**Background**

A public health service is tendering for above-knee prostheses with a powered knee and a powered ankle. Its active amputees now wear passive legs. On stairs and ramps, and when rising from a chair, the sound leg does all the work. Fitting is done in regional clinics by prosthetists with ordinary hand tools. This is a premium product, but the tender also scores upkeep.

**Goals**

- Full assistance for a wearer of 75 kg, with 1000 N at the peak of a step.
- Knee: 85 Nm in bursts of a second near 60 degrees of bend; 400 deg/s in free swing; at least 105 degrees of bend with the socket on a 50 mm adapter plate.
- Ankle: 115 Nm at push-off, with the foot between level and 10 degrees toe-up; 50 Nm RMS in steady level walking; 276 deg/s unloaded; at least 15 degrees each way.
- One hour of level walking on a charge.
- If power fails, the knee must yield slowly under the wearer and not collapse.
- Drives that last 2.5 million strides.

**Constraints**

- 100 legs a year.
- At most 5.2 kg with batteries, and 125 mm wide at knee and calf, to go under trousers.
- First size: knee axis 480 mm above the floor, within 10 mm, and a size 27 foot. Longer legs should need few new parts.
- The thigh socket brings a standard four-screw receiver, so the leg ends in the standard male pyramid: 17.5 mm across the top, 11 mm high, flanks at 14 degrees. Alignment is set with the socket on.
- Street dust and sweat. No wires outside.
- Structure to pass ISO 10328 for this wearer.
- The maker is a small precision machining firm. It cannot recover costly dedicated tooling at this volume, and one technician assembles each leg at a bench.

## Design

**What the wearer puts into the leg**

The structure must carry 1000 N together with 85 Nm at the knee and 115 Nm at the ankle, so about 100 Nm in the shin between them. Limits of 5.2 kg and 125 mm call for small, fast motors with much reduction. One type serves both joints: brushless, 30 mm across, wound for 12.5 mNm/A. At 37 A it gives 0.46 Nm for a second; it gives 0.095 Nm lasting. At 22.8 V it turns at 17,400 rpm unloaded.

**Two modules on a tube**

A single frame from knee to ankle saves a joint, but every leg length then needs new frames and a new shell. I build a knee module and an ankle module, joined by a standard 30 mm tube and a pyramid coupling. A longer leg takes a longer tube and cable. The tube is 30/26 mm, so 100 Nm / 1155 mm³ = 87 MPa, against about 160 MPa that aluminium 7075-T6 bears in lasting reversed bending; fretting at the clamp has to be tested.

**The knee is pushed by a screw**

A gear on the knee axis is the obvious choice. The motor needs about 85 / (0.46 × 0.85) = 217 to 1. A wheel of 25 mm radius with module 1.25 has 40 teeth, and a 14-tooth pinion on it gives only 2.9 to 1. The other 76 to 1 would take three more stages of about 4 to 1, each with its own shaft, bearings and play.

A ball screw of 12 mm diameter and 2 mm lead, lying along the shin, gives 85 to 1 in one step. Two rods join it to a crank of 25 mm radius. The belt gives 36/14. At 60 degrees the effective lever is 27.1 mm, so the ratio is 2π × 27.1 / 2 × 36/14 = 219. With 85% efficiency the knee gets 0.46 × 0.85 × 219 = 86 Nm.

The crank angle puts this best lever where stairs ask most. The price is 43 Nm when straight, 22 Nm at 120 degrees and 68 Nm at 90, which has to be tested in rising from a chair.

The motor stands behind the screw. Beside it, the 57 mm cage and the 30 mm motor would leave 38 mm of the allowed width for frames, boards, leads and shell. Here boards and leads alone have 39 mm.

**Springs between nut and rods**

A rigid nut would pass every heel strike to a rotor geared 110 to 1 or more. The nut therefore sits in a carrier between two die springs of 745 N/mm, each preloaded by 3 mm. Together they give 1490 N/mm, and the peak thrust of 3.2 kN moves the carrier 2.1 mm. Waisted tie rods stop it at 2.6 mm, or 3.9 kN.

The rods lean 23 degrees at 60 degrees of bend and push the cage sideways with 3.2 × tan 23° = 1.4 kN. Two hardened 10 mm guide shafts take that. The carrier clears them by 0.75 mm all round, so the side force stays off the ball nut.

**The ankle needs a spring beside its motor**

The ankle screw pulls a 45 mm heel lever through 34/14 gears: 2π × 45 / 2 × 34/14 = 343 to 1. At 30 A, the limit of its motor plug, this gives 0.375 × 0.85 × 343 = 109 Nm, 6 Nm short of the peak. The lasting torque is only 27 Nm, and the brief asks for 50 Nm RMS. Gearing down to reach 50 needs 50 / (0.095 × 0.85), about 620 to 1, and the foot would then turn at about 170 deg/s.

Instead a polyurethane spring stands 30 mm ahead of the axis, in parallel with the drive. At 10 degrees toe-up it adds (0.8 + 30 × sin 10°) × 360 N/mm × 30 mm, a little over 60 Nm. I estimate that the drive is left with 26 Nm RMS, still to be tested. At the 20 degree stop the spring is squeezed by about a third, more than I would want in steady cycling, so a longer spring has to be worked out.

The motor, gears and thrust bearing share one housing that swings on two trunnions, so the screw always points at its lever. Pads carry the motor's heat from the housing to the frames.

**The load path**

Frames, bases, crank, clamp, housing and foot bracket are 7075-T6; steel would weigh almost three times as much. Frames are 5 mm plates held by dowels or tenons, with screws mainly to clamp them.

Both pyramids and the receiver are 42CrMo4, because set screws press on the pyramids and load the receiver's threads. The ankle pyramid also has a barrel with a 1.2 mm wall and four strain gauges, which read load and moment. Its neck is 14.25 mm square with a 6 mm cable bore: 115 Nm / 473 mm³ = 243 MPa before local peaks, so it is tempered to 36 HRC and the flanks end in 4 mm roots.

The knee turns on a hardened 15 mm shaft in needle bearings. The foot turns on hardened sleeves in PTFE-lined bushes. Rubber pads stop both joints, and two degrees further metal meets metal.

**What a hundred legs a year will pay for**

Injection moulds for the shells would not pay, so shells, covers and cradles are printed in PA12, which also allows inner bosses and laps without tool directions. Most structural parts are milled from solid. Flat ones, such as ankle frames, rods and retainers, are laser-cut first and then have their holes machined. The foot shell and cuff must be rubber, and simple press moulds serve them. Motors, screws, bearings, springs, battery packs and carbon foot leaves are bought.

**Power, leads and a dead battery**

Each module has its own 22.8 V, 1.05 Ah pack close to its motor, so the motors' peak current never crosses the coupling. One thin cable runs down the tube with the data bus and a line that ties the packs together. Ankle leads follow the motor and have slack where the housing swings. The sensor leads run in cables of their own.

There is no mechanical brake. With no supply, relay rest contacts short the knee motor, and the knee yields at an estimated 55 to 70 deg/s under 45 Nm. It does not lock. The ankle stands on its toe spring, but with both packs cut out the foot drops flat at heel strike. The wearer could fall, so the ankle motor must get shorting relays too, and room for them. Geared 343 to 1, it then gives only slowly: how fast the foot comes down, and whether heel strike pushes the dead knee into bending, have to be tested.

**Building and opening it**

The spring cage is assembled on its screw, set into the lower base and closed by the upper base. Clamp, crank, rods and frames follow, then pack, boards and shells. The ankle is built from the foot bracket up, and its frames close over axles and trunnions. Then the cable is plugged together at the tube's lower end, the four alignment screws are set, and the hump closes the ankle.

The rear shell comes off with four screws while the socket stays on. The ankle's hump comes off with one and uncovers the plugs and the rear alignment screw.

**Check against the brief**

The model does not yet have the ankle's shorting relays or room for them, the socket spacer or the stretch boot.

- Wearer and ISO 10328: to be tested. The receiver ring beside its threads is the place I trust least: its stress and that in the ankle pyramid's roots have to be worked out before the test.
- Knee torque: to be tested; 86 Nm at 60 degrees, but only if the drive reaches 85% efficiency and its board bears the peak of 37 A. Speed: to be tested in free swing; at the pack's rated 22.8 V, 17,400 × 6 / 219 = 477 deg/s unloaded at the slowest point. Below about 19 V it falls short of 400, so the pack must cut off above that.
- Knee bend: missed with a wide socket; 120 degrees with a bare 50 mm plate. A socket end 100 mm wide set directly on the adapter meets the shell at about 100 degrees. It needs a spacer, which lengthens the thigh; the height has to be worked out and tested with a socket.
- Ankle torque: to be tested; at 30 A motor and toe spring give 109 + 9 = 118 Nm when level, if the drive reaches 85% and the spring, squeezed only 0.8 mm there, does not settle. Toe-up the spring adds more than the motor loses. Speed: met at the rated 22.8 V, 17,400 × 6 / 343 = 304 deg/s unloaded. A winding of 13.7 mNm/A would give 278 deg/s, which leaves almost nothing for friction or a falling pack voltage. Below 22.8 × 276 / 304 = 20.7 V the ankle still falls short, so a higher cut-off or a faster winding has to be worked out, with its cost in walking time or torque. Range: met, 20 degrees each way against 15.
- 50 Nm RMS at the ankle: to be tested. On long climbs the controller reduces assistance when the motor's thermistor reads hot. That is less than full assistance, so the length of climb it allows has to be worked out and put to the buyer.
- One hour of walking: to be tested; about 41 usable Wh / 33 W = 75 minutes, if the packs share evenly; the ankle's alone lasts 20.5 Wh / 25 W = 49 minutes. The packs are built in and cannot be swapped on the road.
- Slow yield without power: to be tested at the knee; missed at the ankle, whose foot drops flat with both packs cut out. Its relays must bear the shorted motor's current, and the covers leave only about 6 mm beside the frames, so their type and place have to be worked out.
- Life: to be tested. The ankle nut works out at (4000 / 830)³ / 28 = 4 million strides and its thrust bearing at an estimated 3 million; the knee drive still has to be worked out.
- Mass: not shown; 4.7 kg of the 5.2 is an estimate without relays, spacer and boot, so the complete leg has to be weighed. Width: met, 112 mm at the calf and 106 mm at the knee.
- Knee axis: met, 482 mm against 480 ± 10. Longer legs need a new tube and cable; much shorter ones do not fit.
- Foot: 275 mm over the sock; shoe fit to be tested.
- Standard pyramid: met, 17.5 mm across, 11 mm high, flanks at 14 degrees. Alignment with the socket on: met with hex keys, but the knee's two side screws need the rear shell off.
- Dust and sweat: missed at the knee, to be tested elsewhere. The opening round the socket adapter stays open, so the leg is not for wet use. Sweat can run into it from the socket, so a stretch boot must close it, and pull off for alignment and for the rear shell; how it grips shell and socket has to be worked out, and it may cost some bend, which has to be measured.
- Wires: met, none outside. Volume and tooling: met, with simple press moulds and forming lasts only. Assembly by one technician: to be tested.
- Cost: not costed.
- Upkeep: not shown; service intervals and the time to change a pack or belt have to be worked out.

design.py (build123d, millimetres) builds the pieces and their assembly, and ends with product, the parts list, where each made piece names the folder of its shop programs. Its other words: bodies: what moves as one, the first standing still; joins: how the copies of a body hold; joints: a tree, each at 0 in the pose drawn; stops: copies that meet at the end of a range; loops: pins that close a linkage; couples: gears, screws, belts and cables; springs: their two ends; cables: drawn only; order: each copy with the way it comes from, and how far; show: about six seconds of the product at work; slings: cloth or cord fast to two bodies; bends: pressed aside as the other moves; carries: the load of its use; yearly: how many are made in a year; spec: the ratings, loads, sizes and flows of such a product; drives: what moves each axis; balances: it walks, flies, swims or balances; unit: two parts of one bought reducer or screw. Part 1 of 4:

FILE: design.py
"""Powered above-knee prosthesis: a series-elastic knee in a shank shell, on a screw-driven ankle.

The toe points to -x, the pylon stands on the z axis, and the sole is at z = 0. Both axes run along y.
"""
import math
from functools import cache

from build123d import *


X, Y, Z = Vector(1, 0, 0), Vector(0, 1, 0), Vector(0, 0, 1)
SIDES = (-1, 1)
PITCH = {2.5: 0.45, 3: 0.5, 4: 0.7, 5: 0.8, 6: 1.0, 8: 1.25, 18: 1.0}
CLEAR = {2.5: 2.9, 3: 3.4, 4: 4.5, 5: 5.5, 6: 6.6, 8: 9.0}
LEAD_IN, PRESS, CUP_PRESS, SLIP, PLAY, GLUE_GAP = 0.4, 0.03, 0.05, 0.02, 0.03, 0.06

# ---------------------------------------------------------------- skin
# A row is one section: its front or top point (x, z), its rear or bottom point (x, z), its half widths
# toward -y and +y, how full its two ends are (2 an ellipse, 4 nearly square), and where it is widest (0 to 1).


def level(z, front, rear, half, full_front=2.0, full_rear=2.0, widest=0.5):
    """A level, symmetric row."""
    return (front, z, rear, z, half, half, full_front, full_rear, widest)


SHELL_BOTTOM, SHELL_WALL, SEAM_GAP = 194, 2.5, 0.5
SHANK = (level(180, -30, 32, 26.5), level(SHELL_BOTTOM, -30, 33, 27), level(214, -30, 37, 28.5), level(240, -33, 43, 32), level(270, -41, 50, 38),
         level(300, -48, 58, 45), level(330, -53, 63, 50), level(360, -55, 64, 54, 2.05), level(393, -55, 64, 56, 2.05),
         level(420, -54, 61, 55, 2.15), level(448, -53, 55, 50, 2.4), level(466, -53, 54, 48, 2.7), level(480, -53, 52, 47, 2.7),
         level(494, -49, 48, 44, 2.6, 2.4), level(506, -42, 40, 41, 2.6, 2.6), level(514, -30, 27, 32, 2.8, 2.6), level(517, -13, 9, 11, 2.4, 2.4))
CUFF_BOTTOM, CUFF_TOP, CUFF_GRIP, SOCK_WALL = 150, 166.5, 0.3, 1.0
CUFF_PLAN = (-35, 79, 35.5, 3, 2.7, 0.45)
SOCK = (level(195, *CUFF_PLAN), level(CUFF_TOP, *CUFF_PLAN), level(CUFF_BOTTOM, *CUFF_PLAN), (-37, 135, 77, 136, 36, 36, 3, 2.7, 0.45),
        (-38.5, 122, 69, 122, 36, 36, 3, 2.8, 0.45), (-40, 108, 64, 105, 36, 36, 3, 2.7, 0.45), (-42, 95, 62, 86, 37.5, 37, 2.9, 2.6, 0.45),
        (-45, 85, 62, 66, 39.5, 37.5, 2.9, 2.4, 0.45), (-48, 78, 69, 48, 39.5, 37.5, 2.8, 2.2, 0.47), (-51, 73, 78, 30, 38, 37, 2.7, 2.2, 0.5),
        (-54, 69, 76, 11, 36, 37, 2.5, 2.2, 0.5), (-57, 66, 57, 1, 35, 37, 2.3, 2.8, 0.5), (-61, 62, 22, 3, 35, 37, 2.2, 2.7, 0.5),
        (-67, 58, -16, 3, 36, 38, 2.1, 2.9, 0.56), (-78, 52, -56, 1, 41, 39, 2.1, 3.8, 0.65), (-100, 42, -95, 0, 47, 41, 2.1, 5.5, 0.65),
        (-130, 33, -130, 0, 47, 42, 2.2, 5, 0.6), (-160, 28, -160, 2, 41, 38, 2.5, 3.2, 0.5), (-183, 26, -183, 8, 29, 29, 2.6, 2.6, 0.5),
        (-193, 24, -193, 12, 18, 19, 2.3, 2.3, 0.5), (-197, 22, -197, 15, 8, 9, 2.1, 2.1, 0.5))
SHANK_SECTIONS, SOCK_SECTIONS, ROUND_POINTS = 36, 48, 28
KNEECAP_Z, KNEECAP_R, FURROW_W, FURROW_DEPTH = 488, 31, 16, 1.5
CAP_R, CAP_SEAM_R, CAP_FACE, CAP_CROWN, CAP_INSIDE = 30, 25, 51, 2, 35.5
SCOOP = ((25, 456), (71, 410))  # the hollow of the knee, where the socket comes down
SOCKET_WAY, SOCKET_HALF, SHROUD_Y = 26, 31, 24  # fully bent, a 50 mm four-hole plate or a 60 mm round lies in the calf
KEY_W, KEY_H, KEY_R, KEY_RIM, KEY_DEPTH, KEY_SCREWS = 20.4, 21, 7.2, 1, 9, 16.5
LENS_WALL, ELECTRODE = 1.8, (0, 0.6)
KEY_PLANE = Plane((-52.5, 0, 479), x_dir=Y, z_dir=Vector(-1, 0, 0).rotate(Axis.Y, 5))
LAP_SCREW, LAP_SCREW_WAY, SEAM_STEP = Vector(18.9, 24.95, 212), Vector(0.41, 0.9, -0.14).normalized(), 9
TAB_X, TAB_Z, TAB_T, TAB_HALF = 12.5, (333, 430), 4, 5
JACK_X, JACK_Z, ADAPTER_WAY = 60, 335, 22.7
COVER_IN, COVER_WALL, COVER_SECTIONS, LID_TOP = 1.1, 1.7, 26, 170.5
SKIRT_R, GUARD_RIB, GUARD_GAP, GAITER_BOTTOM, GAITER_TOP, GAITER_WALL = 13, 2, 0.8, 46, 93, 0.5
LID = (level(CUFF_TOP, *CUFF_PLAN), level(168.5, -34, 78, 34.5, 3, 2.7, 0.45), level(170, -31, 75, 31.5, 3, 2.7, 0.45),
       level(LID_TOP, -27, 71, 27.5, 3, 2.7, 0.45))
HUMP = (level(167, 19, 72, 21), level(171, 21, 70, 19), level(176, 28, 67, 17), level(180, 38, 64, 12), level(182, 50, 58, 4))
LID_SCREWS, LID_SEAT, ANKLE_KEY = ((-29, -6), (73.5, -11), (73.5, 11)), 168, (-25.5, 13.5, 171)
LID_RECESS, BUTTON_D = 2.3, 7
HATCH, HATCH_SCREW, HATCH_BOSS, TONGUE_Y = ((33, 11, 4), (46, 11.5, 5.5), (56.5, 10, 4)), Vector(65, 0, 173.5), 171.5, 9  # the opening under the hump
LID_HOLE, SEAL_T, SEAL_SQUEEZE, SEAL_LEDGE = 43, 2, 1.9, 1.5  # the receiver tilts in this hole, and a foam ring on a ledge closes it
VENTS, VENT_Z = (34, 40, 46), (110, 140)
FOOT_SHELL_TOP, FOOT_SHELL_WALL = 56, 2.6
TOE_SLOT, HEEL_LIP, GRIP_Y, SIDE_RIBS, RIB_T, DRAINS = -166, (56, 18.5), 6, ((-121, 16), (12, 24)), 4, (-98, 38)

# ---------------------------------------------------------------- parts that both drives share
MOTOR_D, MOTOR_L, ENCODER_L, PILOT_D, MOTOR_SHAFT, SHAFT_FLAT, MOTOR_SCREWS = 30, 64, 12, 16, 17, 2, 12
SCREW_D, LEAD, JOURNAL, NUT_D, NUT_L, NOSE_D, NOSE_L = 12, 2, 8, 20, 16, 18, 8
THRUST_D, THRUST_L, SHOULDER_D = 22, 11, 18
RETAINER_R, RETAINER_T, RETAINER_SCREWS = 18, 3, [(a * 10.25, b * 10.25) for a in SIDES for b in SIDES]
LOCKNUT_H, PIN_D, BUSH_D, DOWEL_D, SPINDLE_D, KEY_WIDTH = 4, 8, 10, 5, 5, 2
SCREW_PASS, MOTOR_WELL, HEAD_WELL, INNER_RING = SCREW_D + 1, MOTOR_D + 0.4, 6.2, 12.4
MAGNET_D, MAGNET_SEAT, MAGNET_SINK, MAGNET_PROUD = 6, 10.1, 2, 1.5
PACK_T, PACK_W, PACK_L, PACK_VOLTS = 22.5, 41, 66, 22.8
PACK_PLAY, LINER_T, LINER_SQUEEZE, PACK_PAD_T, PACK_PAD_FITTED = 0.5, 2.5, 0.3, 2, 1.4  # a pack swells into its foam liner, and a pad holds it down
XT30, MR30, XT60, MR60, PLUG_L = (10.2, 5.2), (13.2, 5.2), (15.6, 8, 24), (21, 8, 24), 21
BOARD, BOARD_HOLES, BOARD_T, SPACER, TALL_SPACER = 42, 17.5, 1.6, 4, 6
ENCODER_HOLES, ENCODER_T, THIN_BOARD_T = 14, 1.2, 1.0
BOARD_CORNERS = [(a * BOARD_HOLES, b * BOARD_HOLES) for a in SIDES for b in SIDES]
# Standard prosthetic male pyramid, on its dome.
PYRAMID_TOP, PYRAMID_HEAD, PYRAMID_FLANK, PYRAMID_D = 17.5, 11, 14, 20.5
FLANGE_T, DOME_D, DOME_TOP, DOME_RIM, NECK_Z, NECK_ROOT, CABLE_BORE = 4, 32, 22, 6.5, 10.5, 4, 6

# ---------------------------------------------------------------- knee
KNEE = Vector(5, 0, 482)
FLEXION, CRANK, CRANK_ANGLE, ROD, CAGE_PIN_X, SCREW_X = 120, 25, 40, 68, 2, -12
OVERRUN = 2  # so many degrees past its range, a joint has squeezed its pad and lies on a metal land


def crank_pin(flexion):
    return KNEE + Vector(CRANK, 0, 0).rotate(Axis.Y, flexion - CRANK_ANGLE)


def cage_pin(flexion):
    pin = crank_pin(flexion)
    return Vector(CAGE_PIN_X, 0, pin.Z - math.sqrt(ROD ** 2 - (pin.X - CAGE_PIN_X) ** 2))


CRANK_PIN, CAGE_PIN = crank_pin(0), cage_pin(0)
STROKE = CAGE_PIN.Z - cage_pin(FLEXION).Z
ROD_LEAN = math.degrees(math.asin((CRANK_PIN.X - CAGE_PIN_X) / ROD))
SHAFT_D, SHAFT_EDGE, SHAFT_FLAT_Z, SHAFT_FLAT_L, NEEDLE_D, NEEDLE_L = 15, 0.8, 7, 8, 21, 10
CRANK_HALF, ARM_HALF, ARM_R, ARM_HOLLOW, EYE_FLAT, HUB_R, PLATFORM = 22.9, 9, 8, 7.2, 6.6, 11, 17
NOSE_X, NOSE_Z, NOSE_R, NOSE_HOLE = -22.5, -17, 3, 12
CRANK_SCREWS, FLANGE_R, SPIGOT_D, SPIGOT_H = [(x, s * y) for x, y in ((9, 16.4), (-14.5, 14)) for s in SIDES], 6.5, 20, 1.5
ROD_Y, ROD_T, EYE_R, ROD_PIN_HALF, CLIP_Y, CLIP_D, CLIP_W = 9.3, 5, 7.5, 17, 14.6, 6, 0.8
FRAME_Y, FRAME_T = 29, 5
FRAME_OUT = FRAME_Y + FRAME_T
GUIDE_D, GUIDE_BUSH_D, GUIDE_Y, GUIDE_BOSS, GUIDE_BUSH, GUIDE_SEAT, GUIDE_FLOAT = 10, 12, 21, 7.7, 8, 10, 0.75
TIES, TIE_D, TIE_WAIST, TIE_THREAD = [(a * 15, b * 15) for a in SIDES for b in SIDES], 9, 6, 9.5
PLATE_T, SPRING_SEAT, LUG_R, LUG_RISE = 8, 2, 7, 8.5
SPRING_D, SPRING_BORE, SPRING_FITTED, SERIES_TRAVEL = 27, 13.5, 27, 2.6  # 30 long when free, 745 N/mm: 3.9 kN at the end of the travel
CARRIER_L, CARRIER_R, CARRIER_LIP, CARRIER_FLANGE, SPANNER_HOLES = 24.5, 15, 1.5, 12, 8
SPRING_WELL, NUT_SEAT = SPRING_D + 0.4, NUT_D + 0.1
TIE_L = 2 * (SPRING_FITTED - SPRING_SEAT) + CARRIER_L
CAGE_TOP = Vector(SCREW_X, 0, CAGE_PIN.Z - LUG_RISE - PLATE_T)
CARRIER = CAGE_TOP - Z * (TIE_L / 2)
CAGE_BOTTOM = CAGE_TOP - Z * TIE_L
BASE, BASE_T, MOTOR_WEB, BELT_CENTRES = Vector(SCREW_X, 0, 273), 14, 4, 36
EAR_FRONT, EAR_IN, EAR_TOP, EAR_ROOT, EAR_X, EAR_Z = 19, 18, 61, 2, 30, 37.5
EAR_DOWELS, EAR_SCREWS, EAR_DOWEL_L = (-16, 16), (-6, 6), 16  # the two dowels carry the moment
POST_SCREWS, POST_DOWEL = ((10, 24), (30, 21.5)), (20, 24)
BRIDGE, BRIDGE_FRONT = Vector(SCREW_X, 0, 443.5), -16
PAD_T, PAD_SEAT, PAD_W, PAD_L, FLEXION_PAD_L, PAD_ROOM = 3, 2.3, 6, 34, 12, 0.7
TIP_D, TIP_L, TIP_RELIEF = 13, 5, 10
BRIDGE_T = KNEE.Z + NOSE_Z - BRIDGE.Z
BRIDGE_REAR = round(crank_pin(FLEXION + OVERRUN).X - ARM_R - SCREW_X, 1)
BRIDGE_SCREWS, BRIDGE_DOWEL, BRIDGE_HOLES_Z, TOP_PAD_X, REAR_PAD_Z = (-10.5, 4.5), -3, 16, -5.5, 16.5
PAD_SEATS = (Plane((TOP_PAD_X, 0, BRIDGE_T - PAD_SEAT)), Plane((BRIDGE_REAR - PAD_SEAT, 0, REAR_PAD_Z), x_dir=Z, z_dir=X))
BELT_PITCH, SMALL_TEETH, LARGE_TEETH, PULLEY_FACE = 3, 14, 36, 10
GROOVE_D, GROOVE_SINK, GROOVE_FLARE, TOOTH_R = 2, 0.28, 15, 0.25  # HTD 3M: a round root, flared flanks and rounded tips
SMALL_R, LARGE_R = (round(n * BELT_PITCH / (2 * math.pi) - 0.38, 2) for n in (SMALL_TEETH, LARGE_TEETH))
BELT_TOP, SMALL_HUB, SMALL_HUB_R, LARGE_BOSS, LARGE_FLANGE, LARGE_FLANGE_R, PULLEY_WELL = 270, 5, 7.9, 6, 1.5, 18.5, 24
KNEE_MOTOR = BASE + Vector(BELT_CENTRES, 0, MOTOR_WEB)
KNEE_SCREW = BASE + Z * BASE_T
KNEE_JOURNAL = THRUST_L + LARGE_BOSS + PULLEY_FACE + LARGE_FLANGE - LOCKNUT_H
CLAMP, CLAMP_R, CLAMP_BORE, SLAB_BOTTOM, SLAB_TOP, SLIT, CLAMP_BOLT, BOLT_WELL, BOLT_SEAT = Vector(0, 0, 219), 18.5, 24, 28, 38, 4, (20.5, 8), 10, 5.5
SLAB_ROOT, SLIT_TOP, CLAMP_ROOM, POST_WELL = 3, 25, 30, 9
KNEE_BOARDS, BRAKE_BOARD = Vector(4, 0, 381), Vector(SCREW_X + BRIDGE_FRONT - SPACER, 0, 444)
BRAKE_OUTLINE, BRAKE_HOLES = (-18, 18, -16, 16, 3), [(s * 13.5, 12) for s in SIDES]
KNEE_PACK, CRADLE_WALL, CRADLE_SCREW_X, CRADLE_SCREW_Z, REAR_SCREW = Vector(35, 0, 356.5), 1.5, 20, (352, 412), (25.2, 395)
STRAP_Z, STRAP_W, ROOF_SETBACK = 22, 12, 2.5
KNEE_PACK_PLUG, KNEE_MOTOR_PLUG, BUS_PLUG, BUS_PLUG_L = Vector(26, 40.5, 413), Vector(19, 40.5, 349), Vector(0, 0, 196), 12

# ---------------------------------------------------------------- pylon and receiver
PYLON_D, PYLON_BORE, PYLON_FLARE, FLARE_L = 30, 26, 35, 10  # standard 30 mm prosthetic tube
RECEIVER, RECEIVER_D, RECEIVER_H, SPIGOT_L, FACET, FACET_Z = Vector(0, 0, 170.6), 38.4, 14.4, 30, 17.5, 8.5
SPIGOT_BORE, SPIGOT_ROOT, TILT_ROOM = 23, 2, 13.4
SET_SCREW_Z, SET_SCREW_L, SET_SCREW_LEAN, OVAL_POINT = 8.4, 12, 3, 6
PYLON = RECEIVER + Z * RECEIVER_H
PYLON_L = CLAMP.Z + CLAMP_BORE - PYLON.Z

# ---------------------------------------------------------------- ankle
ANKLE, ANKLE_RANGE, LEVER = Vector(-2, 0, 70), 20, 45
NUT_PIN = ANKLE + X * LEVER
TRUNNION = Vector(NUT_PIN.X, 0, 125.5)
MODULE, HELIX, PINION_TEETH, GEAR_TEETH, SHIFT, BACKLASH = 1.25, 15, 14, 34, 0.3, 0.08
GEAR_CENTRES = MODULE * (PINION_TEETH + GEAR_TEETH) / (2 * math.cos(math.radians(HELIX)))
HOUSING_BOTTOM, HOUSING_TOP, HOUSING_HALF, MOTOR_SEAT = -7.5, 6.5, 20.9, -0.5
COLLAR_BOTTOM, COLLAR_R, COLLAR_FLAT, HEAT_PAD = -24.5, 17, (-4, 11), (102.5, 130.5)
GEAR_HUB, GEAR_FACE, GEAR_WELL, PINION_HUB, PINION_HUB_D, PINION_FACE = 4.5, 6.5, 32, 4.5, 14, 6
ANKLE_MOTOR = TRUNNION + Vector(-GEAR_CENTRES, 0, MOTOR_SEAT)
ANKLE_SCREW, ANKLE_SCREW_L = TRUNNION + Z * (HOUSING_TOP - THRUST_L), 64
ANKLE_JOURNAL = THRUST_L + GEAR_HUB + GEAR_FACE - LOCKNUT_H
BLOCK_HALF, BLOCK_BOTTOM, BLOCK_TOP, STUB_L, STUB_SEAT = 15.5, -8, 12.5, 14, 8
ANKLE_NUT_D, ANKLE_NUT_L, SCREW_CAP_D, SCREW_CAP_L, SCREW_CAP_SEAT = 22, 18, 16, 27, 3
CHEEK_IN, CHEEK_OUT, PLATE_Y, PLATE_OUT, AXLE_D, AXLE_ROOT, PIVOT_D, PIVOT_BUSH = 16, 20.9, 22, 27, 12, 0.5, 15, 17
SOLE_PLATE, FLOOR_TOP, LEDGE_TOP, STOP_R, STOP_X = -44, -32, -29, 26, 13.5
LAND_X, STOP_END = 21, 25
FOOT_BOLTS, KEEL_T, HEEL_T = (-7, 14), 7, 5
# The toe spring stands ahead of the axis, in parallel with the drive. It is 32 long when free, so the bar meets it from 1.5 degrees toe-down on.
TOE_SPRING, TOE_SPRING_D, TOE_SPRING_BORE, TOE_SPRING_FITTED, TOE_SEAT = ANKLE + Vector(-30, 0, SOLE_PLATE + 4), 25, 10.5, 31.2, 3
SPRING_BAR = TOE_SPRING + Z * TOE_SPRING_FITTED
BAR_FRONT, BAR_REAR, BAR_T, BAR_LUG, BAR_ROOT, BAR_TENON, BAR_SCREW = -13, 15.5, 7.1, 15, 1, (1.5, -2), (11, -3.7)
BAR_NOSE, BAR_NOSE_ROOT = (-4, 13), 3
TOP_BLOCK, TOP_BLOCK_T, TOP_BLOCK_HALF, SHELF, SHELF_END = Vector(0, 0, 138), 14, 23.5, (8.5, 11.5), 70
PINION_WELL, PINION_WELL_DEPTH = 23, 1
TOP_HOLES_Z, TENON_D, TENON_X, TENON_SCREWS = 5.5, 10, -12, (-2, 8)  # a round and a flat tenon carry the moment
FLAT_TENON, FLAT_TENON_T, FLAT_ROOT, MORTISE_PLAY = (14, 27), 7.5, 1.5, 0.2  # it spans the thread of the rear pyramid screw
FRAME_SETBACK = 0.5  # the sensing pyramid bears on the top block alone, clear of the frames' cut edges
FOUR_HOLES = [(a * 18, b * 18) for a in SIDES for b in SIDES]  # standard 36 mm four-hole pattern
SENSOR, SENSOR_W, SENSOR_T, SENSOR_H = TOP_BLOCK + Z * TOP_BLOCK_T, 50, 6, 12
BARREL_WALL, BARREL_TOP, BARREL_ROOT, CABLE_BUSH_L = 1.2, 15, 2, 11.5
GAUGE_W, GAUGE_H, GAUGE_T, GAUGE_Z, GAUGE_BOARD_Y, GAUGE_SCREWS, GAUGE_SOCKETS = 7, 6, 0.6, 11.2, -21.5, 8.5, 15.6
GAUGE_WAYS = [Vector(hole).normalized() for hole in FOUR_HOLES]  # each gauge faces a screw, where the load passes in pull as in push
ANKLE_BOARDS = Vector(49, 0, TOP_BLOCK.Z + SHELF[1])
PACK_LEAN = 6
ANKLE_PACK = Location((-26, 0, 69.5), (0, PACK_LEAN, 0))
ANKLE_PACK_PLUG, ANKLE_MOTOR_PLUG = (Vector(x, -PLUG_L / 2, 171.1) for x in (40.5, 52.7))  # in the hump, under the driver's way
POWER_LEAD, SENSOR_LEAD, PHASE_ANGLES, SENSOR_ANGLE, TIE_Z = 2.4, 2.2, (-48, -39, -30), 40, 80
SLEEVE_EARS, SLEEVE_EAR_R, SLEEVE_EAR_IN = [(18, 21), (18, 32)], 4.5, 15.5
COVER_SCREWS, COVER_SEAT = ((-12, 127), (24, 100)), 30.1
KEEL_UNDERSIDE = ((-40, 19), (-80, 14.5), (-125, 8), (-150, 8.5), (-176, 13.5))
HEEL_UNDERSIDE = ((24, 14), (38, 12.5), (52, 10.5), (63, 11.5))


# ---------------------------------------------------------------- sculpted bodies
def smooth(rows, count):
    """Rows at even steps, on curves that pass through the given rows and never overshoot them."""
    steps = [max(math.dist(a[:2], b[:2]), math.dist(a[2:4], b[2:4]), abs(a[4] - b[4])) ** 0.8 for a, b in zip(rows, rows[1:])]
    rates = [[(v - u) / h for u, v in zip(a, b)] for a, b, h in zip(rows, rows[1:], steps)]
    slopes = [rates[0], *([2 * p * q / (p + q) if p * q > 0 else 0 for p, q in zip(a, b)] for a, b in zip(rates, rates[1:])), rates[-1]]
    out = []
    for i in range(count):
        s, k = i * sum(steps) / (count - 1), 0
        while k < len(steps) - 1 and s > steps[k]:
            s, k = s - steps[k], k + 1
        t, h = s / steps[k], steps[k]
        out.append([(1 + 2 * t) * (1 - t) ** 2 * a + t * (1 - t) ** 2 * h * p + t * t * (3 - 2 * t) * b + t * t * (t - 1) * h * q
                    for a, b, p, q in zip(rows[k], rows[k + 1], slopes[k], slopes[k + 1])])
    return out


def ring_of(row):
    """Points round one row."""
    xa, za, xb, zb, near, far, full_a, full_b, widest = row
    a, b = Vector(xa, 0, za), Vector(xb, 0, zb)
    middle, points = a + (b - a) * widest, []
    for k in range(ROUND_POINTS):
        c, s = math.cos(2 * math.pi * k / ROUND_POINTS), math.sin(2 * math.pi * k / ROUND_POINTS)
        end, full = (b, full_b) if c > 0 else (a, full_a)
        reach = (abs(c) ** full + abs(s) ** full) ** (-1 / full)
        points.append(middle + (end - middle) * abs(c) * reach + Y * ((far if s > 0 else near) * s * reach))
    return points


def wire_of(points):
    """A closed section through the points: two curves that meet on y = 0, at a trace of an angle."""
    half, points = ROUND_POINTS // 2, list(points)
    for k in (0, half):
        points[k] = Vector(points[k].X, 0, points[k].Z)
    keel = (points[half] - points[0]) * 0.0002
    ways = [Y * ((points[k + 1] - points[k - 1]).Y / 2) for k in (0, half)]
    runs = ((points[:half + 1], [ways[0] + keel, ways[1] + keel]), (points[half:] + points[:1], [ways[1] - keel, ways[0] - keel]))
    return Wire([Edge.make_spline(run, ends, parameters=list(range(half + 1)), scale=False) for run, ends in runs])


def along(ring, k):
    return (ring[(k + 1) % ROUND_POINTS] - ring[k]).normalized() + (ring[k] - ring[k - 1]).normalized()


def kneecap(p):
    """Sinks a point of the shank into the shallow furrow on each side of the kneecap."""
    off = (math.hypot(p.Y, p.Z - KNEECAP_Z) - KNEECAP_R) / (FURROW_W / 2)
    beside = math.sin(min(1.5 * math.atan2(abs(p.Y), KNEECAP_Z - p.Z), math.pi))
    return p - Vector(p.X, p.Y).normalized() * (FURROW_DEPTH * math.exp(-off ** 2) * beside * (p.X < 0))


@cache
def body(rows, count, inset=0.0, upto=None, relief=Vector):
    """A smooth solid through the rows, drawn in by inset; upto ends it after that many of its sections, and relief moves its points."""
    grid, quarter, wires = [[relief(p) for p in ring_of(row)] for row in smooth(rows, count)], ROUND_POINTS // 4, []
    last = (upto or count) - 1
    for i, ring in enumerate(grid[:last + 1]):
        before, after = grid[max(i - 1, 0)], grid[min(i + 1, count - 1)]
        square = (ring[quarter] - ring[0]).cross(ring[2 * quarter] - ring[0]).normalized()
        sense = math.copysign(1, square.dot(after[quarter] - before[quarter]))
        points = [p - along(ring, k).cross(after[k] - before[k]).normalized() * (sense * inset) for k, p in enumerate(ring)]
        if i in (0, last):
            mean = sum((p - ring[0]).dot(square) for p in points) / ROUND_POINTS
            points = [p - square * ((p - ring[0]).dot(square) - mean) for p in points]
        wires.append(wire_of(points))
    return Solid.make_loft(wires)


def shank(inset=0.0):
    return body(SHANK, SHANK_SECTIONS, inset, relief=kneecap)


def sock(inset=0.0, upto=None):
    return body(SOCK, SOCK_SECTIONS, inset, upto)


def layer(z0, z1):
    """All of the foot between two heights."""
    return box(-210, 90, -60, 60, z0, z1)


def cuff_plan(z, inset=0.0):
    """The outline of the top of the ankle at height z."""
    ring = ring_of(level(z, *CUFF_PLAN))
    return Face(wire_of([p - along(ring, k).cross(Z).normalized() * inset for k, p in enumerate(ring)]))


# ---------------------------------------------------------------- sketches and features
def round_about(*circles):
    """The outline that runs anticlockwise round circles (x, y, radius); a negative radius is an inside corner."""
    touches = []
    for (x0, y0, r0), (x1, y1, r1) in zip(circles, circles[1:] + circles[:1]):
        out = math.atan2(y1 - y0, x1 - x0) - math.acos((r0 - r1) / math.hypot(x1 - x0, y1 - y0))
        touches.append(out)
    edges = []
    for k, (x, y, r) in enumerate(circles):
        start, end = touches[k - 1], touches[k]
        sweep = (end - start) % (2 * math.pi) if r > 0 else -((start - end) % (2 * math.pi))
        arc = [(x + r * math.cos(start + sweep * f), y + r * math.sin(start + sweep * f)) for f in (0, 0.5, 1)]
        x1, y1, r1 = circles[(k + 1) % len(circles)]
        edges += [Edge.make_three_point_arc(*arc), Edge.make_line(arc[2], (x1 + r1 * math.cos(end), y1 + r1 * math.sin(end)))]
    return Face(Wire(edges))


def both_sides(*circles):
    """An outline that is symmetric about its x axis, from the circles of its upper half, listed from +x to -x."""
    return round_about(*circles, *[(x, -y, r) for x, y, r in reversed(circles) if y])


def oblong(x0, x1, y0, y1, r):
    return round_about((x1 - r, y0 + r, r), (x1 - r, y1 - r, r), (x0 + r, y1 - r, r), (x0 + r, y0 + r, r))


def disc(d, x=0.0, y=0.0):
    return Face(Wire.make_circle(d / 2, Plane((x, y, 0))))


def corners(*points):
    return Face(Wire.make_polygon(points))


def upright(face, z0, z1, mode=Mode.ADD):
    """Extrudes a plan from z0 to z1."""
    extrude(Plane.XY.offset(z0) * face, amount=z1 - z0, dir=Z, mode=mode)


def across(face, y0, y1, mode=Mode.ADD, datum=Vector()):
    """Extrudes a side view (x, z) from y0 to y1; datum is the point of the sketch that is the piece's origin."""
    extrude(Plane((-datum.X, y0, -datum.Z), x_dir=X, z_dir=-Y) * face, amount=y1 - y0, dir=Y, mode=mode)


def lengthwise(face, x0, x1, mode=Mode.ADD):
    """Extrudes an end view (y, z) from x0 to x1."""
    extrude(Plane.YZ.offset(x0) * face, amount=x1 - x0, dir=X, mode=mode)


def box(x0, x1, y0, y1, z0, z1):
    return Solid.make_box(x1 - x0, abs(y1 - y0), z1 - z0, Plane((x0, min(y0, y1), z0)))


def turned(*profile, mode=Mode.ADD):
    """Revolves a profile of (radius, z) about z."""
    revolve(Plane.XZ * corners(*profile), Axis.Z, mode=mode)


def holes(places, way, *profile):
    """Cuts a round hole of (diameter, depth) steps at each place, going in along way."""
    tool = Solid.revolve(Plane.XZ * corners((0, profile[0][1]), *[(d / 2, z) for d, z in profile]), 360, Axis.Z)
    add([Plane(Vector(place), z_dir=way).location * tool for place in places], mode=Mode.SUBTRACT)


def point_of(d):
    """Length of a 118 degree drill point."""
    return d / 2 * math.tan(math.radians(31))


def drilled(places, way, d, depth):
    holes(places, way, (d, 0), (d, depth), (0, depth))


def countersunk(places, way, size, depth):
    head = 2.24 * size
    holes(places, way, (head, 0), (CLEAR[size], (head - CLEAR[size]) / 2), (CLEAR[size], depth), (0, depth))


def tapped(places, way, size, depth):
    """A blind thread, drilled two and a half pitches deeper."""
    core, deep = size - PITCH[size], depth + 2.5 * PITCH[size]
    holes(places, way, (size, 0), (size, depth), (core, depth), (core, deep), (0, deep + point_of(core)))


def reamed(places, way, d, depth, blind=False):
    """A seat with a lead-in; a blind one ends in the flat floor of its pilot hole."""
    end = [(round(d - 0.2, 1), depth), (round(d - 0.2, 1), depth + 0.6), (0, depth + 0.6)] if blind else [(0, depth)]
    holes(places, way, (d + 2 * LEAD_IN, 0), (d, LEAD_IN), (d, depth), *end)


def tube(outside, bore, z0, z1):
    turned((bore / 2, z0), (outside / 2, z0), (outside / 2, z1), (bore / 2, z1))


def pin(d, z0, z1, edge=0.5):
    turned((0, z0), (d / 2 - edge, z0), (d / 2, z0 + edge), (d / 2, z1 - edge), (d / 2 - edge, z1), (0, z1))


def involute_wheel(teeth, shift, z0, z1, hand):
    """A helical wheel with a tooth on +x at z0."""
    lean = math.radians(HELIX)
    pressure = math.atan(math.tan(math.radians(20)) / math.cos(lean))
    pitch = MODULE * teeth / (2 * math.cos(lean))
    base, tip, root = pitch * math.cos(pressure), pitch + MODULE * (1 + shift), pitch - MODULE * (1.25 - shift)
    thick = (MODULE * (math.pi / 2 + 2 * shift * math.tan(math.radians(20))) - BACKLASH) / math.cos(lean)

    def half_tooth(r):
        angle = math.acos(min(base / r, 1))
        return thick / (2 * pitch) + math.tan(pressure) - pressure - math.tan(angle) + angle

    def at(r, angle):
        return (r * math.cos(angle), r * math.sin(angle), z0)

    radii, step, edges = [root + (tip - root) * k / 5 for k in range(6)], 2 * math.pi / teeth, []
    for k in range(teeth):
        up, down = ([at(r, k * step + s * half_tooth(r)) for r in radii[::-s]] for s in SIDES)
        edges += [Edge.make_spline(up), Edge.make_line(up[-1], down[0]), Edge.make_spline(down),
                  Edge.make_line(down[-1], at(root, (k + 1) * step - half_tooth(root)))]
    twist = hand * math.degrees((z1 - z0) * math.tan(lean) / pitch)
    return Solid.extrude_linear_with_rotation(Face(Wire(edges)), (0, 0, z0), (0, 0, z1 - z0), twist)


# ---------------------------------------------------------------- shank shell
@cache
def knee_caps(inset=0.0):
    """The two round caps on the knee axis, with a crowned face and a flared root."""
    r, face = CAP_R - inset, CAP_FACE - inset
    root = CAP_INSIDE - 2 * inset
    edges = [Edge.make_line((0, root), (r + 2.5, root)), Edge.make_line((r + 2.5, root), (r + 2.5, 40)),
             Edge.make_spline([(r + 2.5, 40), (r, 46)], [(-1, 1), (0, 1)]),
             Edge.make_spline([(r, 46), (CAP_R - 4.5, face)], [(0, 1), (-1, 0.16)]),
             Edge.make_tangent_arc((0, face + CAP_CROWN), (1, 0), (CAP_R - 4.5, face)), Edge.make_line((0, face + CAP_CROWN), (0, root))]
    cap = Solid.revolve(Face(Wire(edges)), 360, Axis.Y)
    return [Location(KNEE, (0, 50, 0)) * Rot(0, 0, turn) * cap for turn in (0, 180)]


def key_outline(grow=0.0):
    return oblong(-KEY_W / 2 - grow, KEY_W / 2 + grow, -KEY_H / 2 - grow, KEY_H / 2 + grow, KEY_R + grow)


def lap_screw(side, depth=0.0):
    """The place of a screw that lies flush in the rear shell, low on that side, or a place so far under it."""
    point, way = (Vector(v.X, side * v.Y, v.Z) for v in (LAP_SCREW, LAP_SCREW_WAY))
    return Plane(point - way * depth, z_dir=way)


def seam_steps(gap):
    """Above the knee axis the rim of each cap belongs to the rear shell a little further forward.

    So with the rear shell off, a key reaches the side screws of the socket's adapter.
    """
    front = KNEE.X - SEAM_STEP - gap
    return [box(front, KNEE.X + 1, s * (CAP_INSIDE + 0.5 - gap), s * 60, KNEE.Z, 530) + box(front, KNEE.X + 1, s * 10, s * 60, 505, 530) for s in SIDES]


def make_front_shell():
    seam = KNEE.X - SEAM_GAP / 2
    with BuildPart() as tongues:  # they reach under the rear shell for its two lower screws
        add(box(seam - 6, LAP_SCREW.X - 2, -40, 40, LAP_SCREW.Z - 4.5, LAP_SCREW.Z + 4.5) - shank(SHELL_WALL + 3))
        for s in SIDES:
            extrude(lap_screw(s) * disc(10), amount=8, dir=-lap_screw(s).z_dir)
        add(shank(SHELL_WALL + 0.05), mode=Mode.INTERSECT)
        add((shank(1.2) & box(seam - 6, seam, -40, 40, LAP_SCREW.Z - 4.5, LAP_SCREW.Z + 4.5)) - shank(SHELL_WALL + 1))
    with BuildPart() as inside:  # tabs that lie on the frames, bosses for the key board
        for s in SIDES:
            for z in TAB_Z:
                add(box(-6, seam, s * FRAME_OUT, s * 60, z - TAB_HALF, z + TAB_HALF))
            extrude(KEY_PLANE.offset(-KEY_DEPTH) * disc(6, s * KEY_SCREWS), amount=KEY_DEPTH, dir=KEY_PLANE.z_dir)
        extrude(KEY_PLANE.offset(-3.2) * key_outline(3.2), amount=3, dir=KEY_PLANE.z_dir)
        add(shank(1.2), mode=Mode.INTERSECT)
    with BuildPart() as lap:  # the lip that laps under the rear shell
        add(shank(2) & box(seam - 4, seam, -70, 70, 226, 442))
        add(shank(SHELL_WALL + 0.25) & box(seam - 1, seam + 4, -70, 70, 226, 442))
        add(shank(SHELL_WALL + 1.5), mode=Mode.SUBTRACT)
        add(Pos(CLAMP) * box(-20, 20, -70, 70, SLAB_BOTTOM - 8, SLAB_TOP), mode=Mode.SUBTRACT)  # clears the tube clamp
    with BuildPart() as shell:
        add([shank(), *knee_caps()])
        add([shank(SHELL_WALL), *knee_caps(SHELL_WALL)], mode=Mode.SUBTRACT)
        add(box(-70, seam, -70, 70, SHELL_BOTTOM, 530), mode=Mode.INTERSECT)
        for s in SIDES:
            drilled([KNEE + Y * (s * (CAP_FACE - 4))], s * Y, 2 * CAP_SEAM_R + SEAM_GAP, 10)
        upright(round_about((0, 0, ADAPTER_WAY), (30, 0, ADAPTER_WAY)), 500, 530, Mode.SUBTRACT)  # the way for the socket's adapter, at any tilt
        add(seam_steps(SEAM_GAP), mode=Mode.SUBTRACT)
        add([inside.part, lap.part, tongues.part])
        for s in SIDES:
            for z in TAB_Z:
                across(oblong(-4, TAB_X + 5, z - TAB_HALF, z + TAB_HALF, 3), *sorted((s * FRAME_OUT, s * (FRAME_OUT + TAB_T))))
                drilled([(TAB_X, s * FRAME_OUT, z)], s * Y, CLEAR[3], TAB_T)
            drilled([lap_screw(s).origin], -lap_screw(s).z_dir, 5, 9)
            drilled([KEY_PLANE.from_local_coords((s * KEY_SCREWS, 0, -KEY_DEPTH))], KEY_PLANE.z_dir, 1.7, 6.2)
        extrude(KEY_PLANE.offset(-5) * key_outline(0.2), amount=10, dir=KEY_PLANE.z_dir, mode=Mode.SUBTRACT)
        extrude(KEY_PLANE.offset(-6) * key_outline(1.9), amount=2.8, dir=KEY_PLANE.z_dir, mode=Mode.SUBTRACT)
    return shell.part


def scoop(drop):
    (x0, z0), (x1, z1) = SCOOP
    back = drop * math.tan(math.radians(22.5))
    outline = corners((-10, z0 - drop), (x0 - back, z0 - drop), (x1 - back, z1 - drop), (x1, 530), (-10, 530))
    return Solid.extrude(Plane.XZ.offset(70) * outline, Y * 140)


def socket_way(grow):
    """The room that the socket's adapter takes when the knee is fully bent."""
    thigh = Plane(KNEE, x_dir=X.rotate(Axis.Y, FLEXION), z_dir=Z.rotate(Axis.Y, FLEXION))
    return Solid.extrude(thigh.offset(15) * oblong(-20, SOCKET_WAY + grow, -SOCKET_HALF - grow, SOCKET_HALF + grow, 12 + grow), thigh.z_dir * 100)


def make_rear_shell():
    """The service cover of the knee: four screws hold it, and it comes off with the socket on."""
    seam, pack_back = KNEE.X + SEAM_GAP / 2, KNEE_PACK.X + PACK_T / 2
    with BuildPart() as inside:  # screw wells, and the pad of the charging socket
        for s in SIDES:
            lengthwise(disc(10, s * REAR_SCREW[0], REAR_SCREW[1]), pack_back, 70)
        add(box(0, 70, -PACK_W / 2 - 1, PACK_W / 2 + 1, KNEE_PACK.Z, 430), mode=Mode.SUBTRACT)
        lengthwise(disc(16, 0, JACK_Z), JACK_X - 3.5, 70)
        add(shank(1.2), mode=Mode.INTERSECT)
    with BuildPart() as faces:  # each cap's face reaches forward into the front shell
        add(knee_caps())
        add(knee_caps(SHELL_WALL), mode=Mode.SUBTRACT)
        add(Solid.make_cylinder(CAP_SEAM_R - SEAM_GAP / 2, 120, Plane(KNEE - Y * 60, z_dir=Y)) + seam_steps(0), mode=Mode.INTERSECT)
    with BuildPart() as shrouds:  # each cap goes on inward over its frame and bearing
        across(disc(2 * CAP_R + 4.6, KNEE.X, KNEE.Z), -CAP_INSIDE - 1.5, CAP_INSIDE + 1.5)
        across(disc(2 * CAP_R + 0.4, KNEE.X, KNEE.Z), -40, 40, Mode.SUBTRACT)
        add(box(-40, 40, -SHROUD_Y, SHROUD_Y, 440, 530), mode=Mode.SUBTRACT)
        across(corners((KNEE.X - SEAM_STEP, 505), (29, 461), (45, 461), (45, 530), (KNEE.X - SEAM_STEP, 530)), -40, 40, Mode.INTERSECT)
    with BuildPart() as shell:
        add([shank() - scoop(0) - socket_way(0), *knee_caps()])
        add([shank(SHELL_WALL) - scoop(SHELL_WALL) - socket_way(SHELL_WALL), *knee_caps(SHELL_WALL)], mode=Mode.SUBTRACT)
        add(box(seam, 80, -70, 70, SHELL_BOTTOM, 530), mode=Mode.INTERSECT)
        add([inside.part, faces.part & box(-30, seam, -60, 60, 440, 530)])
        upright(oblong(-10, 27.5, -CAP_INSIDE - 0.5, CAP_INSIDE + 0.5, 1.5), 432, 530, Mode.SUBTRACT)
        add(shrouds.part)
        for s in SIDES:
            holes([lap_screw(s, -1).origin], -lap_screw(s).z_dir, (9.2, 0), (9.2, 0.88), (CLEAR[4], 3.23), (CLEAR[4], 5), (0, 5))
            holes([(70, s * REAR_SCREW[0], REAR_SCREW[1])], -X, (6.2, 0), (6.2, 66 - pack_back), (CLEAR[3], 66 - pack_back), (CLEAR[3], 30), (0, 30))
        holes([(70, 0, JACK_Z)], -X, (12, 0), (12, 70 - JACK_X), (8.2, 70 - JACK_X), (8.2, 20), (0, 20))
    return shell.part


def make_key_bezel():
    with BuildPart() as bezel:
        upright(key_outline(), -3.2, 0.3)
        upright(key_outline(1.6), -4.4, -3.2)
        upright(key_outline(-KEY_RIM), -5, 1, Mode.SUBTRACT)
    return bezel.part


def make_key_lens():
    """The touch key: a smoked lens over the lamp, with a dimple for the fingertip."""
    with BuildPart() as lens:
        upright(key_outline(-KEY_RIM - 0.15), -4.4, 0.2)
        fillet(lens.edges().group_by(Axis.Z)[-1], 0.8)
        upright(key_outline(0.4), -KEY_DEPTH, -4.4)
        upright(key_outline(-KEY_RIM - 1.6), -KEY_DEPTH, -LENS_WALL, Mode.SUBTRACT)
        with Locations((0, 0, 4.6)):
            Sphere(5, rotation=(90, 0, 0), mode=Mode.SUBTRACT)
    return lens.part


# ---------------------------------------------------------------- knee
def domed_pyramid():
    """The head and dome that both pyramids have; each flank runs out in a round root."""
    top, r, lean = NECK_Z + PYRAMID_HEAD, PYRAMID_D / 2, math.radians(PYRAMID_FLANK)
    x = PYRAMID_TOP / 2 - (PYRAMID_HEAD - NECK_ROOT) * math.tan(lean) + NECK_ROOT / math.cos(lean)
    flank = Vector(x, NECK_Z + NECK_ROOT) - Vector(NECK_ROOT, 0).rotate(Axis.Z, -PYRAMID_FLANK)
    with BuildSketch() as side_view:
        with BuildLine():
            Polyline(flank, (PYRAMID_TOP / 2, top), (0, top), (0, NECK_Z), (x, NECK_Z))
            RadiusArc((x, NECK_Z), flank, NECK_ROOT)
        make_face()
        mirror(about=Plane.YZ)
    with BuildPart() as pyramid:
        across(side_view.face(), -DOME_TOP / 2, DOME_TOP / 2)
        lengthwise(side_view.face(), -DOME_TOP / 2, DOME_TOP / 2, Mode.INTERSECT)
        turned((0, NECK_Z), (r + 0.5, NECK_Z), (r, NECK_Z + 1), (r, top - 1), (r - 1, top), (0, top), mode=Mode.INTERSECT)
        with BuildSketch(Plane.XZ):
            with BuildLine():
                Polyline((DOME_TOP / 2, NECK_Z), (0, NECK_Z), (0, 0), (DOME_D / 2, 0), (DOME_D / 2, DOME_RIM))
                RadiusArc((DOME_D / 2, DOME_RIM), (DOME_TOP / 2, NECK_Z), -22)
            make_face()
        revolve(axis=Axis.Z)
    return pyramid.part


def make_pyramid():
    """For the thigh's socket; a spigot centres it on the crank."""
    with BuildPart() as pyramid:
        add(domed_pyramid())
        upright(both_sides((0, 0, DOME_D / 2 + 0.25), *[(x, y, FLANGE_R) for x, y in CRANK_SCREWS if y > 0]), 0, FLANGE_T)
        pin(SPIGOT_D - PLAY, -SPIGOT_H, 1, LEAD_IN)
        for x, y in CRANK_SCREWS:
            countersunk([(x, y, FLANGE_T)], -Z, 5, FLANGE_T)
            drilled([(x, y, FLANGE_T)], Z, 11.6, 7)
    return pyramid.part

def make_ankle_pyramid():
    """The sensing pyramid, in one piece: a four-hole plate, a thin barrel with four strain gauges, and dome and head.

    The front two and the rear two make a bridge each: their sum is the weight on the leg, their difference the moment.
    The bus cable's small plug passes its bore.
    """
    half, bore = SENSOR_W / 2, DOME_D - 2 * BARREL_WALL
    with BuildPart() as pyramid:
        upright(oblong(-half, half, -half, half, 7.5), 0, SENSOR_T)
        upright(disc(DOME_D), SENSOR_T, SENSOR_H)
        add(Pos(Z * SENSOR_H) * domed_pyramid())
        drilled([(0, 0, 0)], Z, bore, BARREL_TOP)
        fillet([e for e in pyramid.edges().filter_by(GeomType.CIRCLE) for d, z in ((DOME_D, SENSOR_T), (bore, BARREL_TOP))
                if abs(2 * e.radius - d) < 0.01 and abs(e.arc_center.Z - z) < 0.01], BARREL_ROOT)
        reamed([(0, 0, BARREL_TOP)], Z, CABLE_BORE, NECK_Z + PYRAMID_HEAD)
        countersunk([(x, y, SENSOR_T) for x, y in FOUR_HOLES], -Z, 6, SENSOR_T)
        drilled([(s * GAUGE_SCREWS, GAUGE_BOARD_Y, SENSOR_T) for s in SIDES], -Z, 2.5, SENSOR_T)
    return pyramid.part


def make_crank():
    """Just past either end of the range, its nose or the flank of its arm lies flat on the upper base."""
    eye, middle = CRANK_PIN - KNEE, -KNEE.X
    tip, root = (Vector(x, 0, NOSE_Z + r).rotate(Axis.Y, OVERRUN) for x, r in ((NOSE_X + 0.5, NOSE_R), (-7, 6)))
    flank = crank_pin(FLEXION + OVERRUN).X - KNEE.X - ARM_R - ARM_HOLLOW
    hollow = Vector(flank, 0, -math.sqrt((HUB_R + ARM_HOLLOW + 0.05) ** 2 - flank ** 2)).rotate(Axis.Y, -FLEXION - OVERRUN)
    with BuildPart() as crank:
        head = round_about((0, 0, HUB_R), (8.5, PLATFORM - 2, 2), (NOSE_X, PLATFORM - NOSE_R, NOSE_R), (tip.X, tip.Z, NOSE_R), (root.X, root.Z, 6))
        across(head, -CRANK_HALF, CRANK_HALF)
        across(round_about((0, 0, HUB_R), (hollow.X, hollow.Z, -ARM_HOLLOW), (eye.X, eye.Z, ARM_R)), -ARM_HALF, ARM_HALF)
        add(box(0, eye.X - ARM_R + 0.5, -ARM_HALF, ARM_HALF, 5, PLATFORM))
        add(box(-30, eye.X - ARM_R + 0.5, -30, 30, PLATFORM, 30), mode=Mode.SUBTRACT)
        add(Location(eye, (0, -42, 0)) * box(-6.5, 8, -10, 10, EYE_FLAT, 10), mode=Mode.SUBTRACT)  # lets the socket's adapter tilt 7 degrees back
        reamed([(0, -CRANK_HALF, 0)], Y, SHAFT_D, 2 * CRANK_HALF)
        reamed([eye - Y * ARM_HALF], Y, PIN_D - PRESS, 2 * ARM_HALF)
        drilled([(-16.5, -CRANK_HALF, -6)], Y, NOSE_HOLE, 2 * CRANK_HALF)
        reamed([(middle, 0, PLATFORM)], -Z, SPIGOT_D, SPIGOT_H + 0.3)
        tapped([(middle + x, y, PLATFORM) for x, y in CRANK_SCREWS if x < 0], -Z, 5, 9.4)
        drilled([(0, 0, PLATFORM), *((middle + x, y, PLATFORM) for x, y in CRANK_SCREWS if x > 0)], -Z, 5, PLATFORM - 1)
    return crank.part


def make_knee_shaft():
    with BuildPart() as shaft:
        pin(SHAFT_D - PLAY, -FRAME_OUT, FRAME_OUT, SHAFT_EDGE)
        add(box(-8, 8, SHAFT_FLAT_Z, 9, -SHAFT_FLAT_L / 2, SHAFT_FLAT_L / 2), mode=Mode.SUBTRACT)
        # the seat of a nylon ring, which keeps the encoder's magnet away from the steel
        holes([(0, 0, FRAME_OUT)], -Z, (MAGNET_SEAT, 0), (MAGNET_SEAT, MAGNET_SINK), (0, MAGNET_SINK + point_of(MAGNET_SEAT)))
    return shaft.part


def make_rod():
    """Hollow on its front side, to pass the knee's hub."""
    with BuildPart() as rod:
        upright(round_about((0, 0, EYE_R), (0, ROD, EYE_R), (-7, ROD - 12.5, -6), (-7, 12.5, -6)), 0, ROD_T)
        reamed([(0, 0, ROD_T), (0, ROD, ROD_T)], -Z, BUSH_D, ROD_T)
    return rod.part


def make_rod_pin():
    with BuildPart() as part:
        pin(PIN_D, -ROD_PIN_HALF, ROD_PIN_HALF)
        for s in SIDES:  # grooves for DIN 6799 size 6
            turned((CLIP_D / 2, s * CLIP_Y), (5, s * CLIP_Y), (5, s * (CLIP_Y + CLIP_W)), (CLIP_D / 2, s * (CLIP_Y + CLIP_W)), mode=Mode.SUBTRACT)
    return part.part


def cage_plate(outline):
    """What both end plates of the cage have; the spring's seat is at z = 0."""
    upright(outline, 0, PLATE_T)
    drilled([(0, 0, 0)], Z, SPRING_WELL, SPRING_SEAT)
    drilled([(0, 0, 0)], Z, SCREW_PASS, PLATE_T)
    reamed([(0, s * GUIDE_Y, PLATE_T) for s in SIDES], -Z, GUIDE_BUSH_D, PLATE_T)
    countersunk([(x, y, PLATE_T) for x, y in TIES], -Z, 4, PLATE_T)


def make_cage_top():
    (tx, ty), lug = TIES[-1], CAGE_PIN - CAGE_TOP
    with BuildPart() as plate:
        cage_plate(both_sides((tx, ty, 6), (0, GUIDE_Y, GUIDE_BOSS), (-tx, ty, 5.5)))
        add(box(lug.X - LUG_R, lug.X + LUG_R, -ARM_HALF, ARM_HALF, PLATE_T, lug.Z))
        across(disc(2 * LUG_R, lug.X, lug.Z), -ARM_HALF, ARM_HALF)
        reamed([lug - Y * ARM_HALF], Y, PIN_D - PRESS, 2 * ARM_HALF)
    return plate.part


def make_cage_bottom():
    tx, ty = TIES[-1]
    with BuildPart() as plate:
        cage_plate(both_sides((BELT_CENTRES, 0, -17.5), (tx, ty, 6), (0, GUIDE_Y, GUIDE_BOSS), (-tx, ty, 5.5)))
    return plate.part


def make_tie_rod():
    """The carrier's flange rides in the waist, whose ends stop the series springs short of solid."""
    r, waist, end = TIE_D / 2, CARRIER_FLANGE / 2 + SERIES_TRAVEL, TIE_L / 2
    with BuildPart() as rod:
        pin(TIE_D, -end, end, LEAD_IN)
        turned((TIE_WAIST / 2, -waist), (r, -waist), (r, waist), (TIE_WAIST / 2, waist), mode=Mode.SUBTRACT)
        for s in SIDES:
            tapped([(0, 0, s * end)], -s * Z, 4, TIE_THREAD)
    return rod.part


def make_carrier():
    """It floats clear of the guide shafts, so that the ball nut takes no side load; the tie rods keep it from turning."""
    (tx, ty), seat, notch = TIES[-1], CARRIER_L / 2, -TIE_WAIST / 2 - 0.4
    with BuildPart() as carrier:
        half = ((0, 0, CARRIER_R + 1.8), (tx, ty, notch), (0, GUIDE_Y, GUIDE_BOSS), (-tx, ty, notch))
        upright(round_about(*half, *[(-x, -y, r) for x, y, r in half]), -CARRIER_FLANGE / 2, CARRIER_FLANGE / 2)
        upright(disc(2 * CARRIER_R), -seat - CARRIER_LIP, seat + CARRIER_LIP)
        for s in SIDES:
            drilled([(0, 0, s * seat)], s * Z, SPRING_WELL, CARRIER_LIP)
        reamed([(0, 0, -seat)], Z, NUT_SEAT, NUT_L + 0.25)
        drilled([(0, 0, -seat)], Z, NOSE_D, CARRIER_L)  # M18 x 1
        drilled([(0, s * GUIDE_Y, -CARRIER_FLANGE / 2) for s in SIDES], Z, GUIDE_D + 2 * GUIDE_FLOAT, CARRIER_FLANGE)
        drilled([(-NUT_D / 2 + 1, 0, -1)], -X, 4, 9)  # a set screw locks the nut
    return carrier.part


GUIDE_L = BRIDGE.Z - KNEE_SCREW.Z + 2 * GUIDE_SEAT


def make_guide_shaft():
    with BuildPart() as shaft:
        pin(GUIDE_D, 0, GUIDE_L, 0.6)
    return shaft.part


def thrust_seat(top, bottom):
    """The seat of a screw's thrust bearing, and the threads of its retainer."""
    reamed([(0, 0, top)], -Z, THRUST_D, THRUST_L)
    drilled([(0, 0, top)], -Z, SHOULDER_D, top - bottom)
    drilled([(x, y, top) for x, y in RETAINER_SCREWS], -Z, 3, top - bottom)


def make_lower_base():
    """The frames stand on its two ears, whose roots are rounded."""
    plan = both_sides((BELT_CENTRES, 0, 18.5), (38, FRAME_Y - 4, 4), (0, FRAME_Y - 8.5, 8.5), (0, 0, RETAINER_R))
    with BuildPart() as base:
        add(box(-30, 70, -50, 50, 0, BASE_T))
        for s in SIDES:
            upright(oblong(EAR_FRONT, 60, *sorted((s * EAR_IN, s * 40)), 4), BASE_T, EAR_TOP)
        fillet([e for e in base.edges() if abs(e.center().Z - BASE_T) < 0.01 and 0 < e.center().X < 65 and abs(e.center().Y) < 45], EAR_ROOT)
        upright(plan, 0, EAR_TOP, Mode.INTERSECT)
        for s in SIDES:
            drilled([(EAR_X, s * FRAME_Y, EAR_Z + z) for z in EAR_SCREWS], -s * Y, 5, FRAME_Y - EAR_IN)
            reamed([(EAR_X, s * FRAME_Y, EAR_Z + z) for z in EAR_DOWELS], -s * Y, PIN_D - PRESS, FRAME_Y - EAR_IN)
            reamed([(0, s * GUIDE_Y, BASE_T)], -Z, GUIDE_D - PRESS, GUIDE_SEAT, blind=True)
            tapped([(x, s * y, 0) for x, y in POST_SCREWS], Z, 5, 10.3)
            reamed([(POST_DOWEL[0], s * POST_DOWEL[1], 0)], Z, DOWEL_D + SLIP, 5.5, blind=True)
        thrust_seat(BASE_T, 0)
        # the motor shifts along these slots to tension the belt
        for y, d, z in ((0, MOTOR_WELL, MOTOR_WEB), (0, PILOT_D + 0.4, 0), (-MOTOR_SCREWS, CLEAR[3], 0), (MOTOR_SCREWS, CLEAR[3], 0)):
            upright(round_about((BELT_CENTRES - 1, y, d / 2), (BELT_CENTRES + 1, y, d / 2)), z, BASE_T, Mode.SUBTRACT)
    return base.part


def make_retainer():
    with BuildPart() as ring:
        half = RETAINER_SCREWS[-1][0] + 4.5
        upright(oblong(-half, half, -half, half, 4.5), 0, RETAINER_T)
        drilled([(0, 0, 0)], Z, SHOULDER_D, RETAINER_T)
        countersunk([(x, y, RETAINER_T) for x, y in RETAINER_SCREWS], -Z, 3, RETAINER_T)
    return ring.part


def pad_outline(length, grow=0.0):
    return oblong(-PAD_W / 2 - grow, PAD_W / 2 + grow, -length / 2 - grow, length / 2 + grow, 2 + grow)


def make_upper_base():
    """The stop pads sink into their seats, and the faces round them are the crank's metal lands."""
    with BuildPart() as base:
        upright(oblong(BRIDGE_FRONT, BRIDGE_REAR, -FRAME_Y, FRAME_Y, 1.5), 0, BRIDGE_T)
        reamed([(0, 0, 0)], Z, TIP_D + SLIP / 2, TIP_L + 0.5)  # the tip bearing floats, and takes no thrust
        drilled([(0, 0, 0)], Z, TIP_RELIEF, TIP_L + 2)
        for seat, length in zip(PAD_SEATS, (PAD_L, FLEXION_PAD_L)):
            extrude(seat * pad_outline(length, PAD_ROOM), amount=PAD_SEAT, dir=seat.z_dir, mode=Mode.SUBTRACT)
        tapped([(BRIDGE_FRONT, y, BRAKE_BOARD.Z + z - BRIDGE.Z) for y, z in BRAKE_HOLES], X, 2.5, 5.5)
        for s in SIDES:
            reamed([(0, s * GUIDE_Y, 0)], Z, GUIDE_D + PLAY, GUIDE_SEAT + 0.2, blind=True)
            tapped([(x, s * FRAME_Y, BRIDGE_HOLES_Z) for x in BRIDGE_SCREWS], -s * Y, 4, 8)
            reamed([(BRIDGE_DOWEL, s * FRAME_Y, BRIDGE_HOLES_Z)], -s * Y, DOWEL_D - PRESS, 5, blind=True)
    return base.part


def make_knee_pad(length=PAD_L):
    with BuildPart() as pad:
        upright(pad_outline(length), 0, PAD_T)
    return pad.part


def make_flexion_pad():
    return make_knee_pad(FLEXION_PAD_L)


def belt_groove(r):
    """The circles (x, y, radius) of the groove on +x of a pulley of radius r: tip, root, tip."""
    root, flare = r - GROOVE_SINK, math.radians(GROOVE_FLARE)
    angle = flare + math.asin((GROOVE_D / 2 + TOOTH_R - root * math.sin(flare)) / (r - TOOTH_R))
    x, y = (r - TOOTH_R) * math.cos(angle), (r - TOOTH_R) * math.sin(angle)
    return (x, -y, TOOTH_R), (root, 0, -GROOVE_D / 2), (x, y, TOOTH_R)


def toothed(teeth, r):
    return round_about(*[(*tuple(Vector(x, y).rotate(Axis.Z, 360 * k / teeth))[:2], size) for k in range(teeth) for x, y, size in belt_groove(r)])


def keyed_bore(z0, z1):
    """8 mm with a keyway for DIN 6885 2 x 2."""
    reamed([(0, 0, z1)], -Z, JOURNAL + PLAY, z1 - z0)
    add(box(0, (JOURNAL + KEY_WIDTH) / 2, -KEY_WIDTH / 2, KEY_WIDTH / 2, z0, z1), mode=Mode.SUBTRACT)


def make_motor_pulley():
    with BuildPart() as pulley:
        upright(disc(2 * SMALL_HUB_R), 0, SMALL_HUB)
        upright(toothed(SMALL_TEETH, SMALL_R), -PULLEY_FACE, 0)
        reamed([(0, 0, SMALL_HUB)], -Z, SPINDLE_D + SLIP, SMALL_HUB + PULLEY_FACE)
        drilled([(0, 0, SMALL_HUB / 2)], X, 3, 9)
    return pulley.part


def make_screw_pulley():
    bottom = -PULLEY_FACE - LARGE_FLANGE
    with BuildPart() as pulley:
        upright(disc(2 * LARGE_FLANGE_R), bottom, -PULLEY_FACE)
        upright(toothed(LARGE_TEETH, LARGE_R), -PULLEY_FACE, 0)
        upright(disc(INNER_RING), 0, LARGE_BOSS)
        drilled([(0, 0, bottom)], Z, PULLEY_WELL, LOCKNUT_H)
        keyed_bore(bottom, LARGE_BOSS)
    return pulley.part
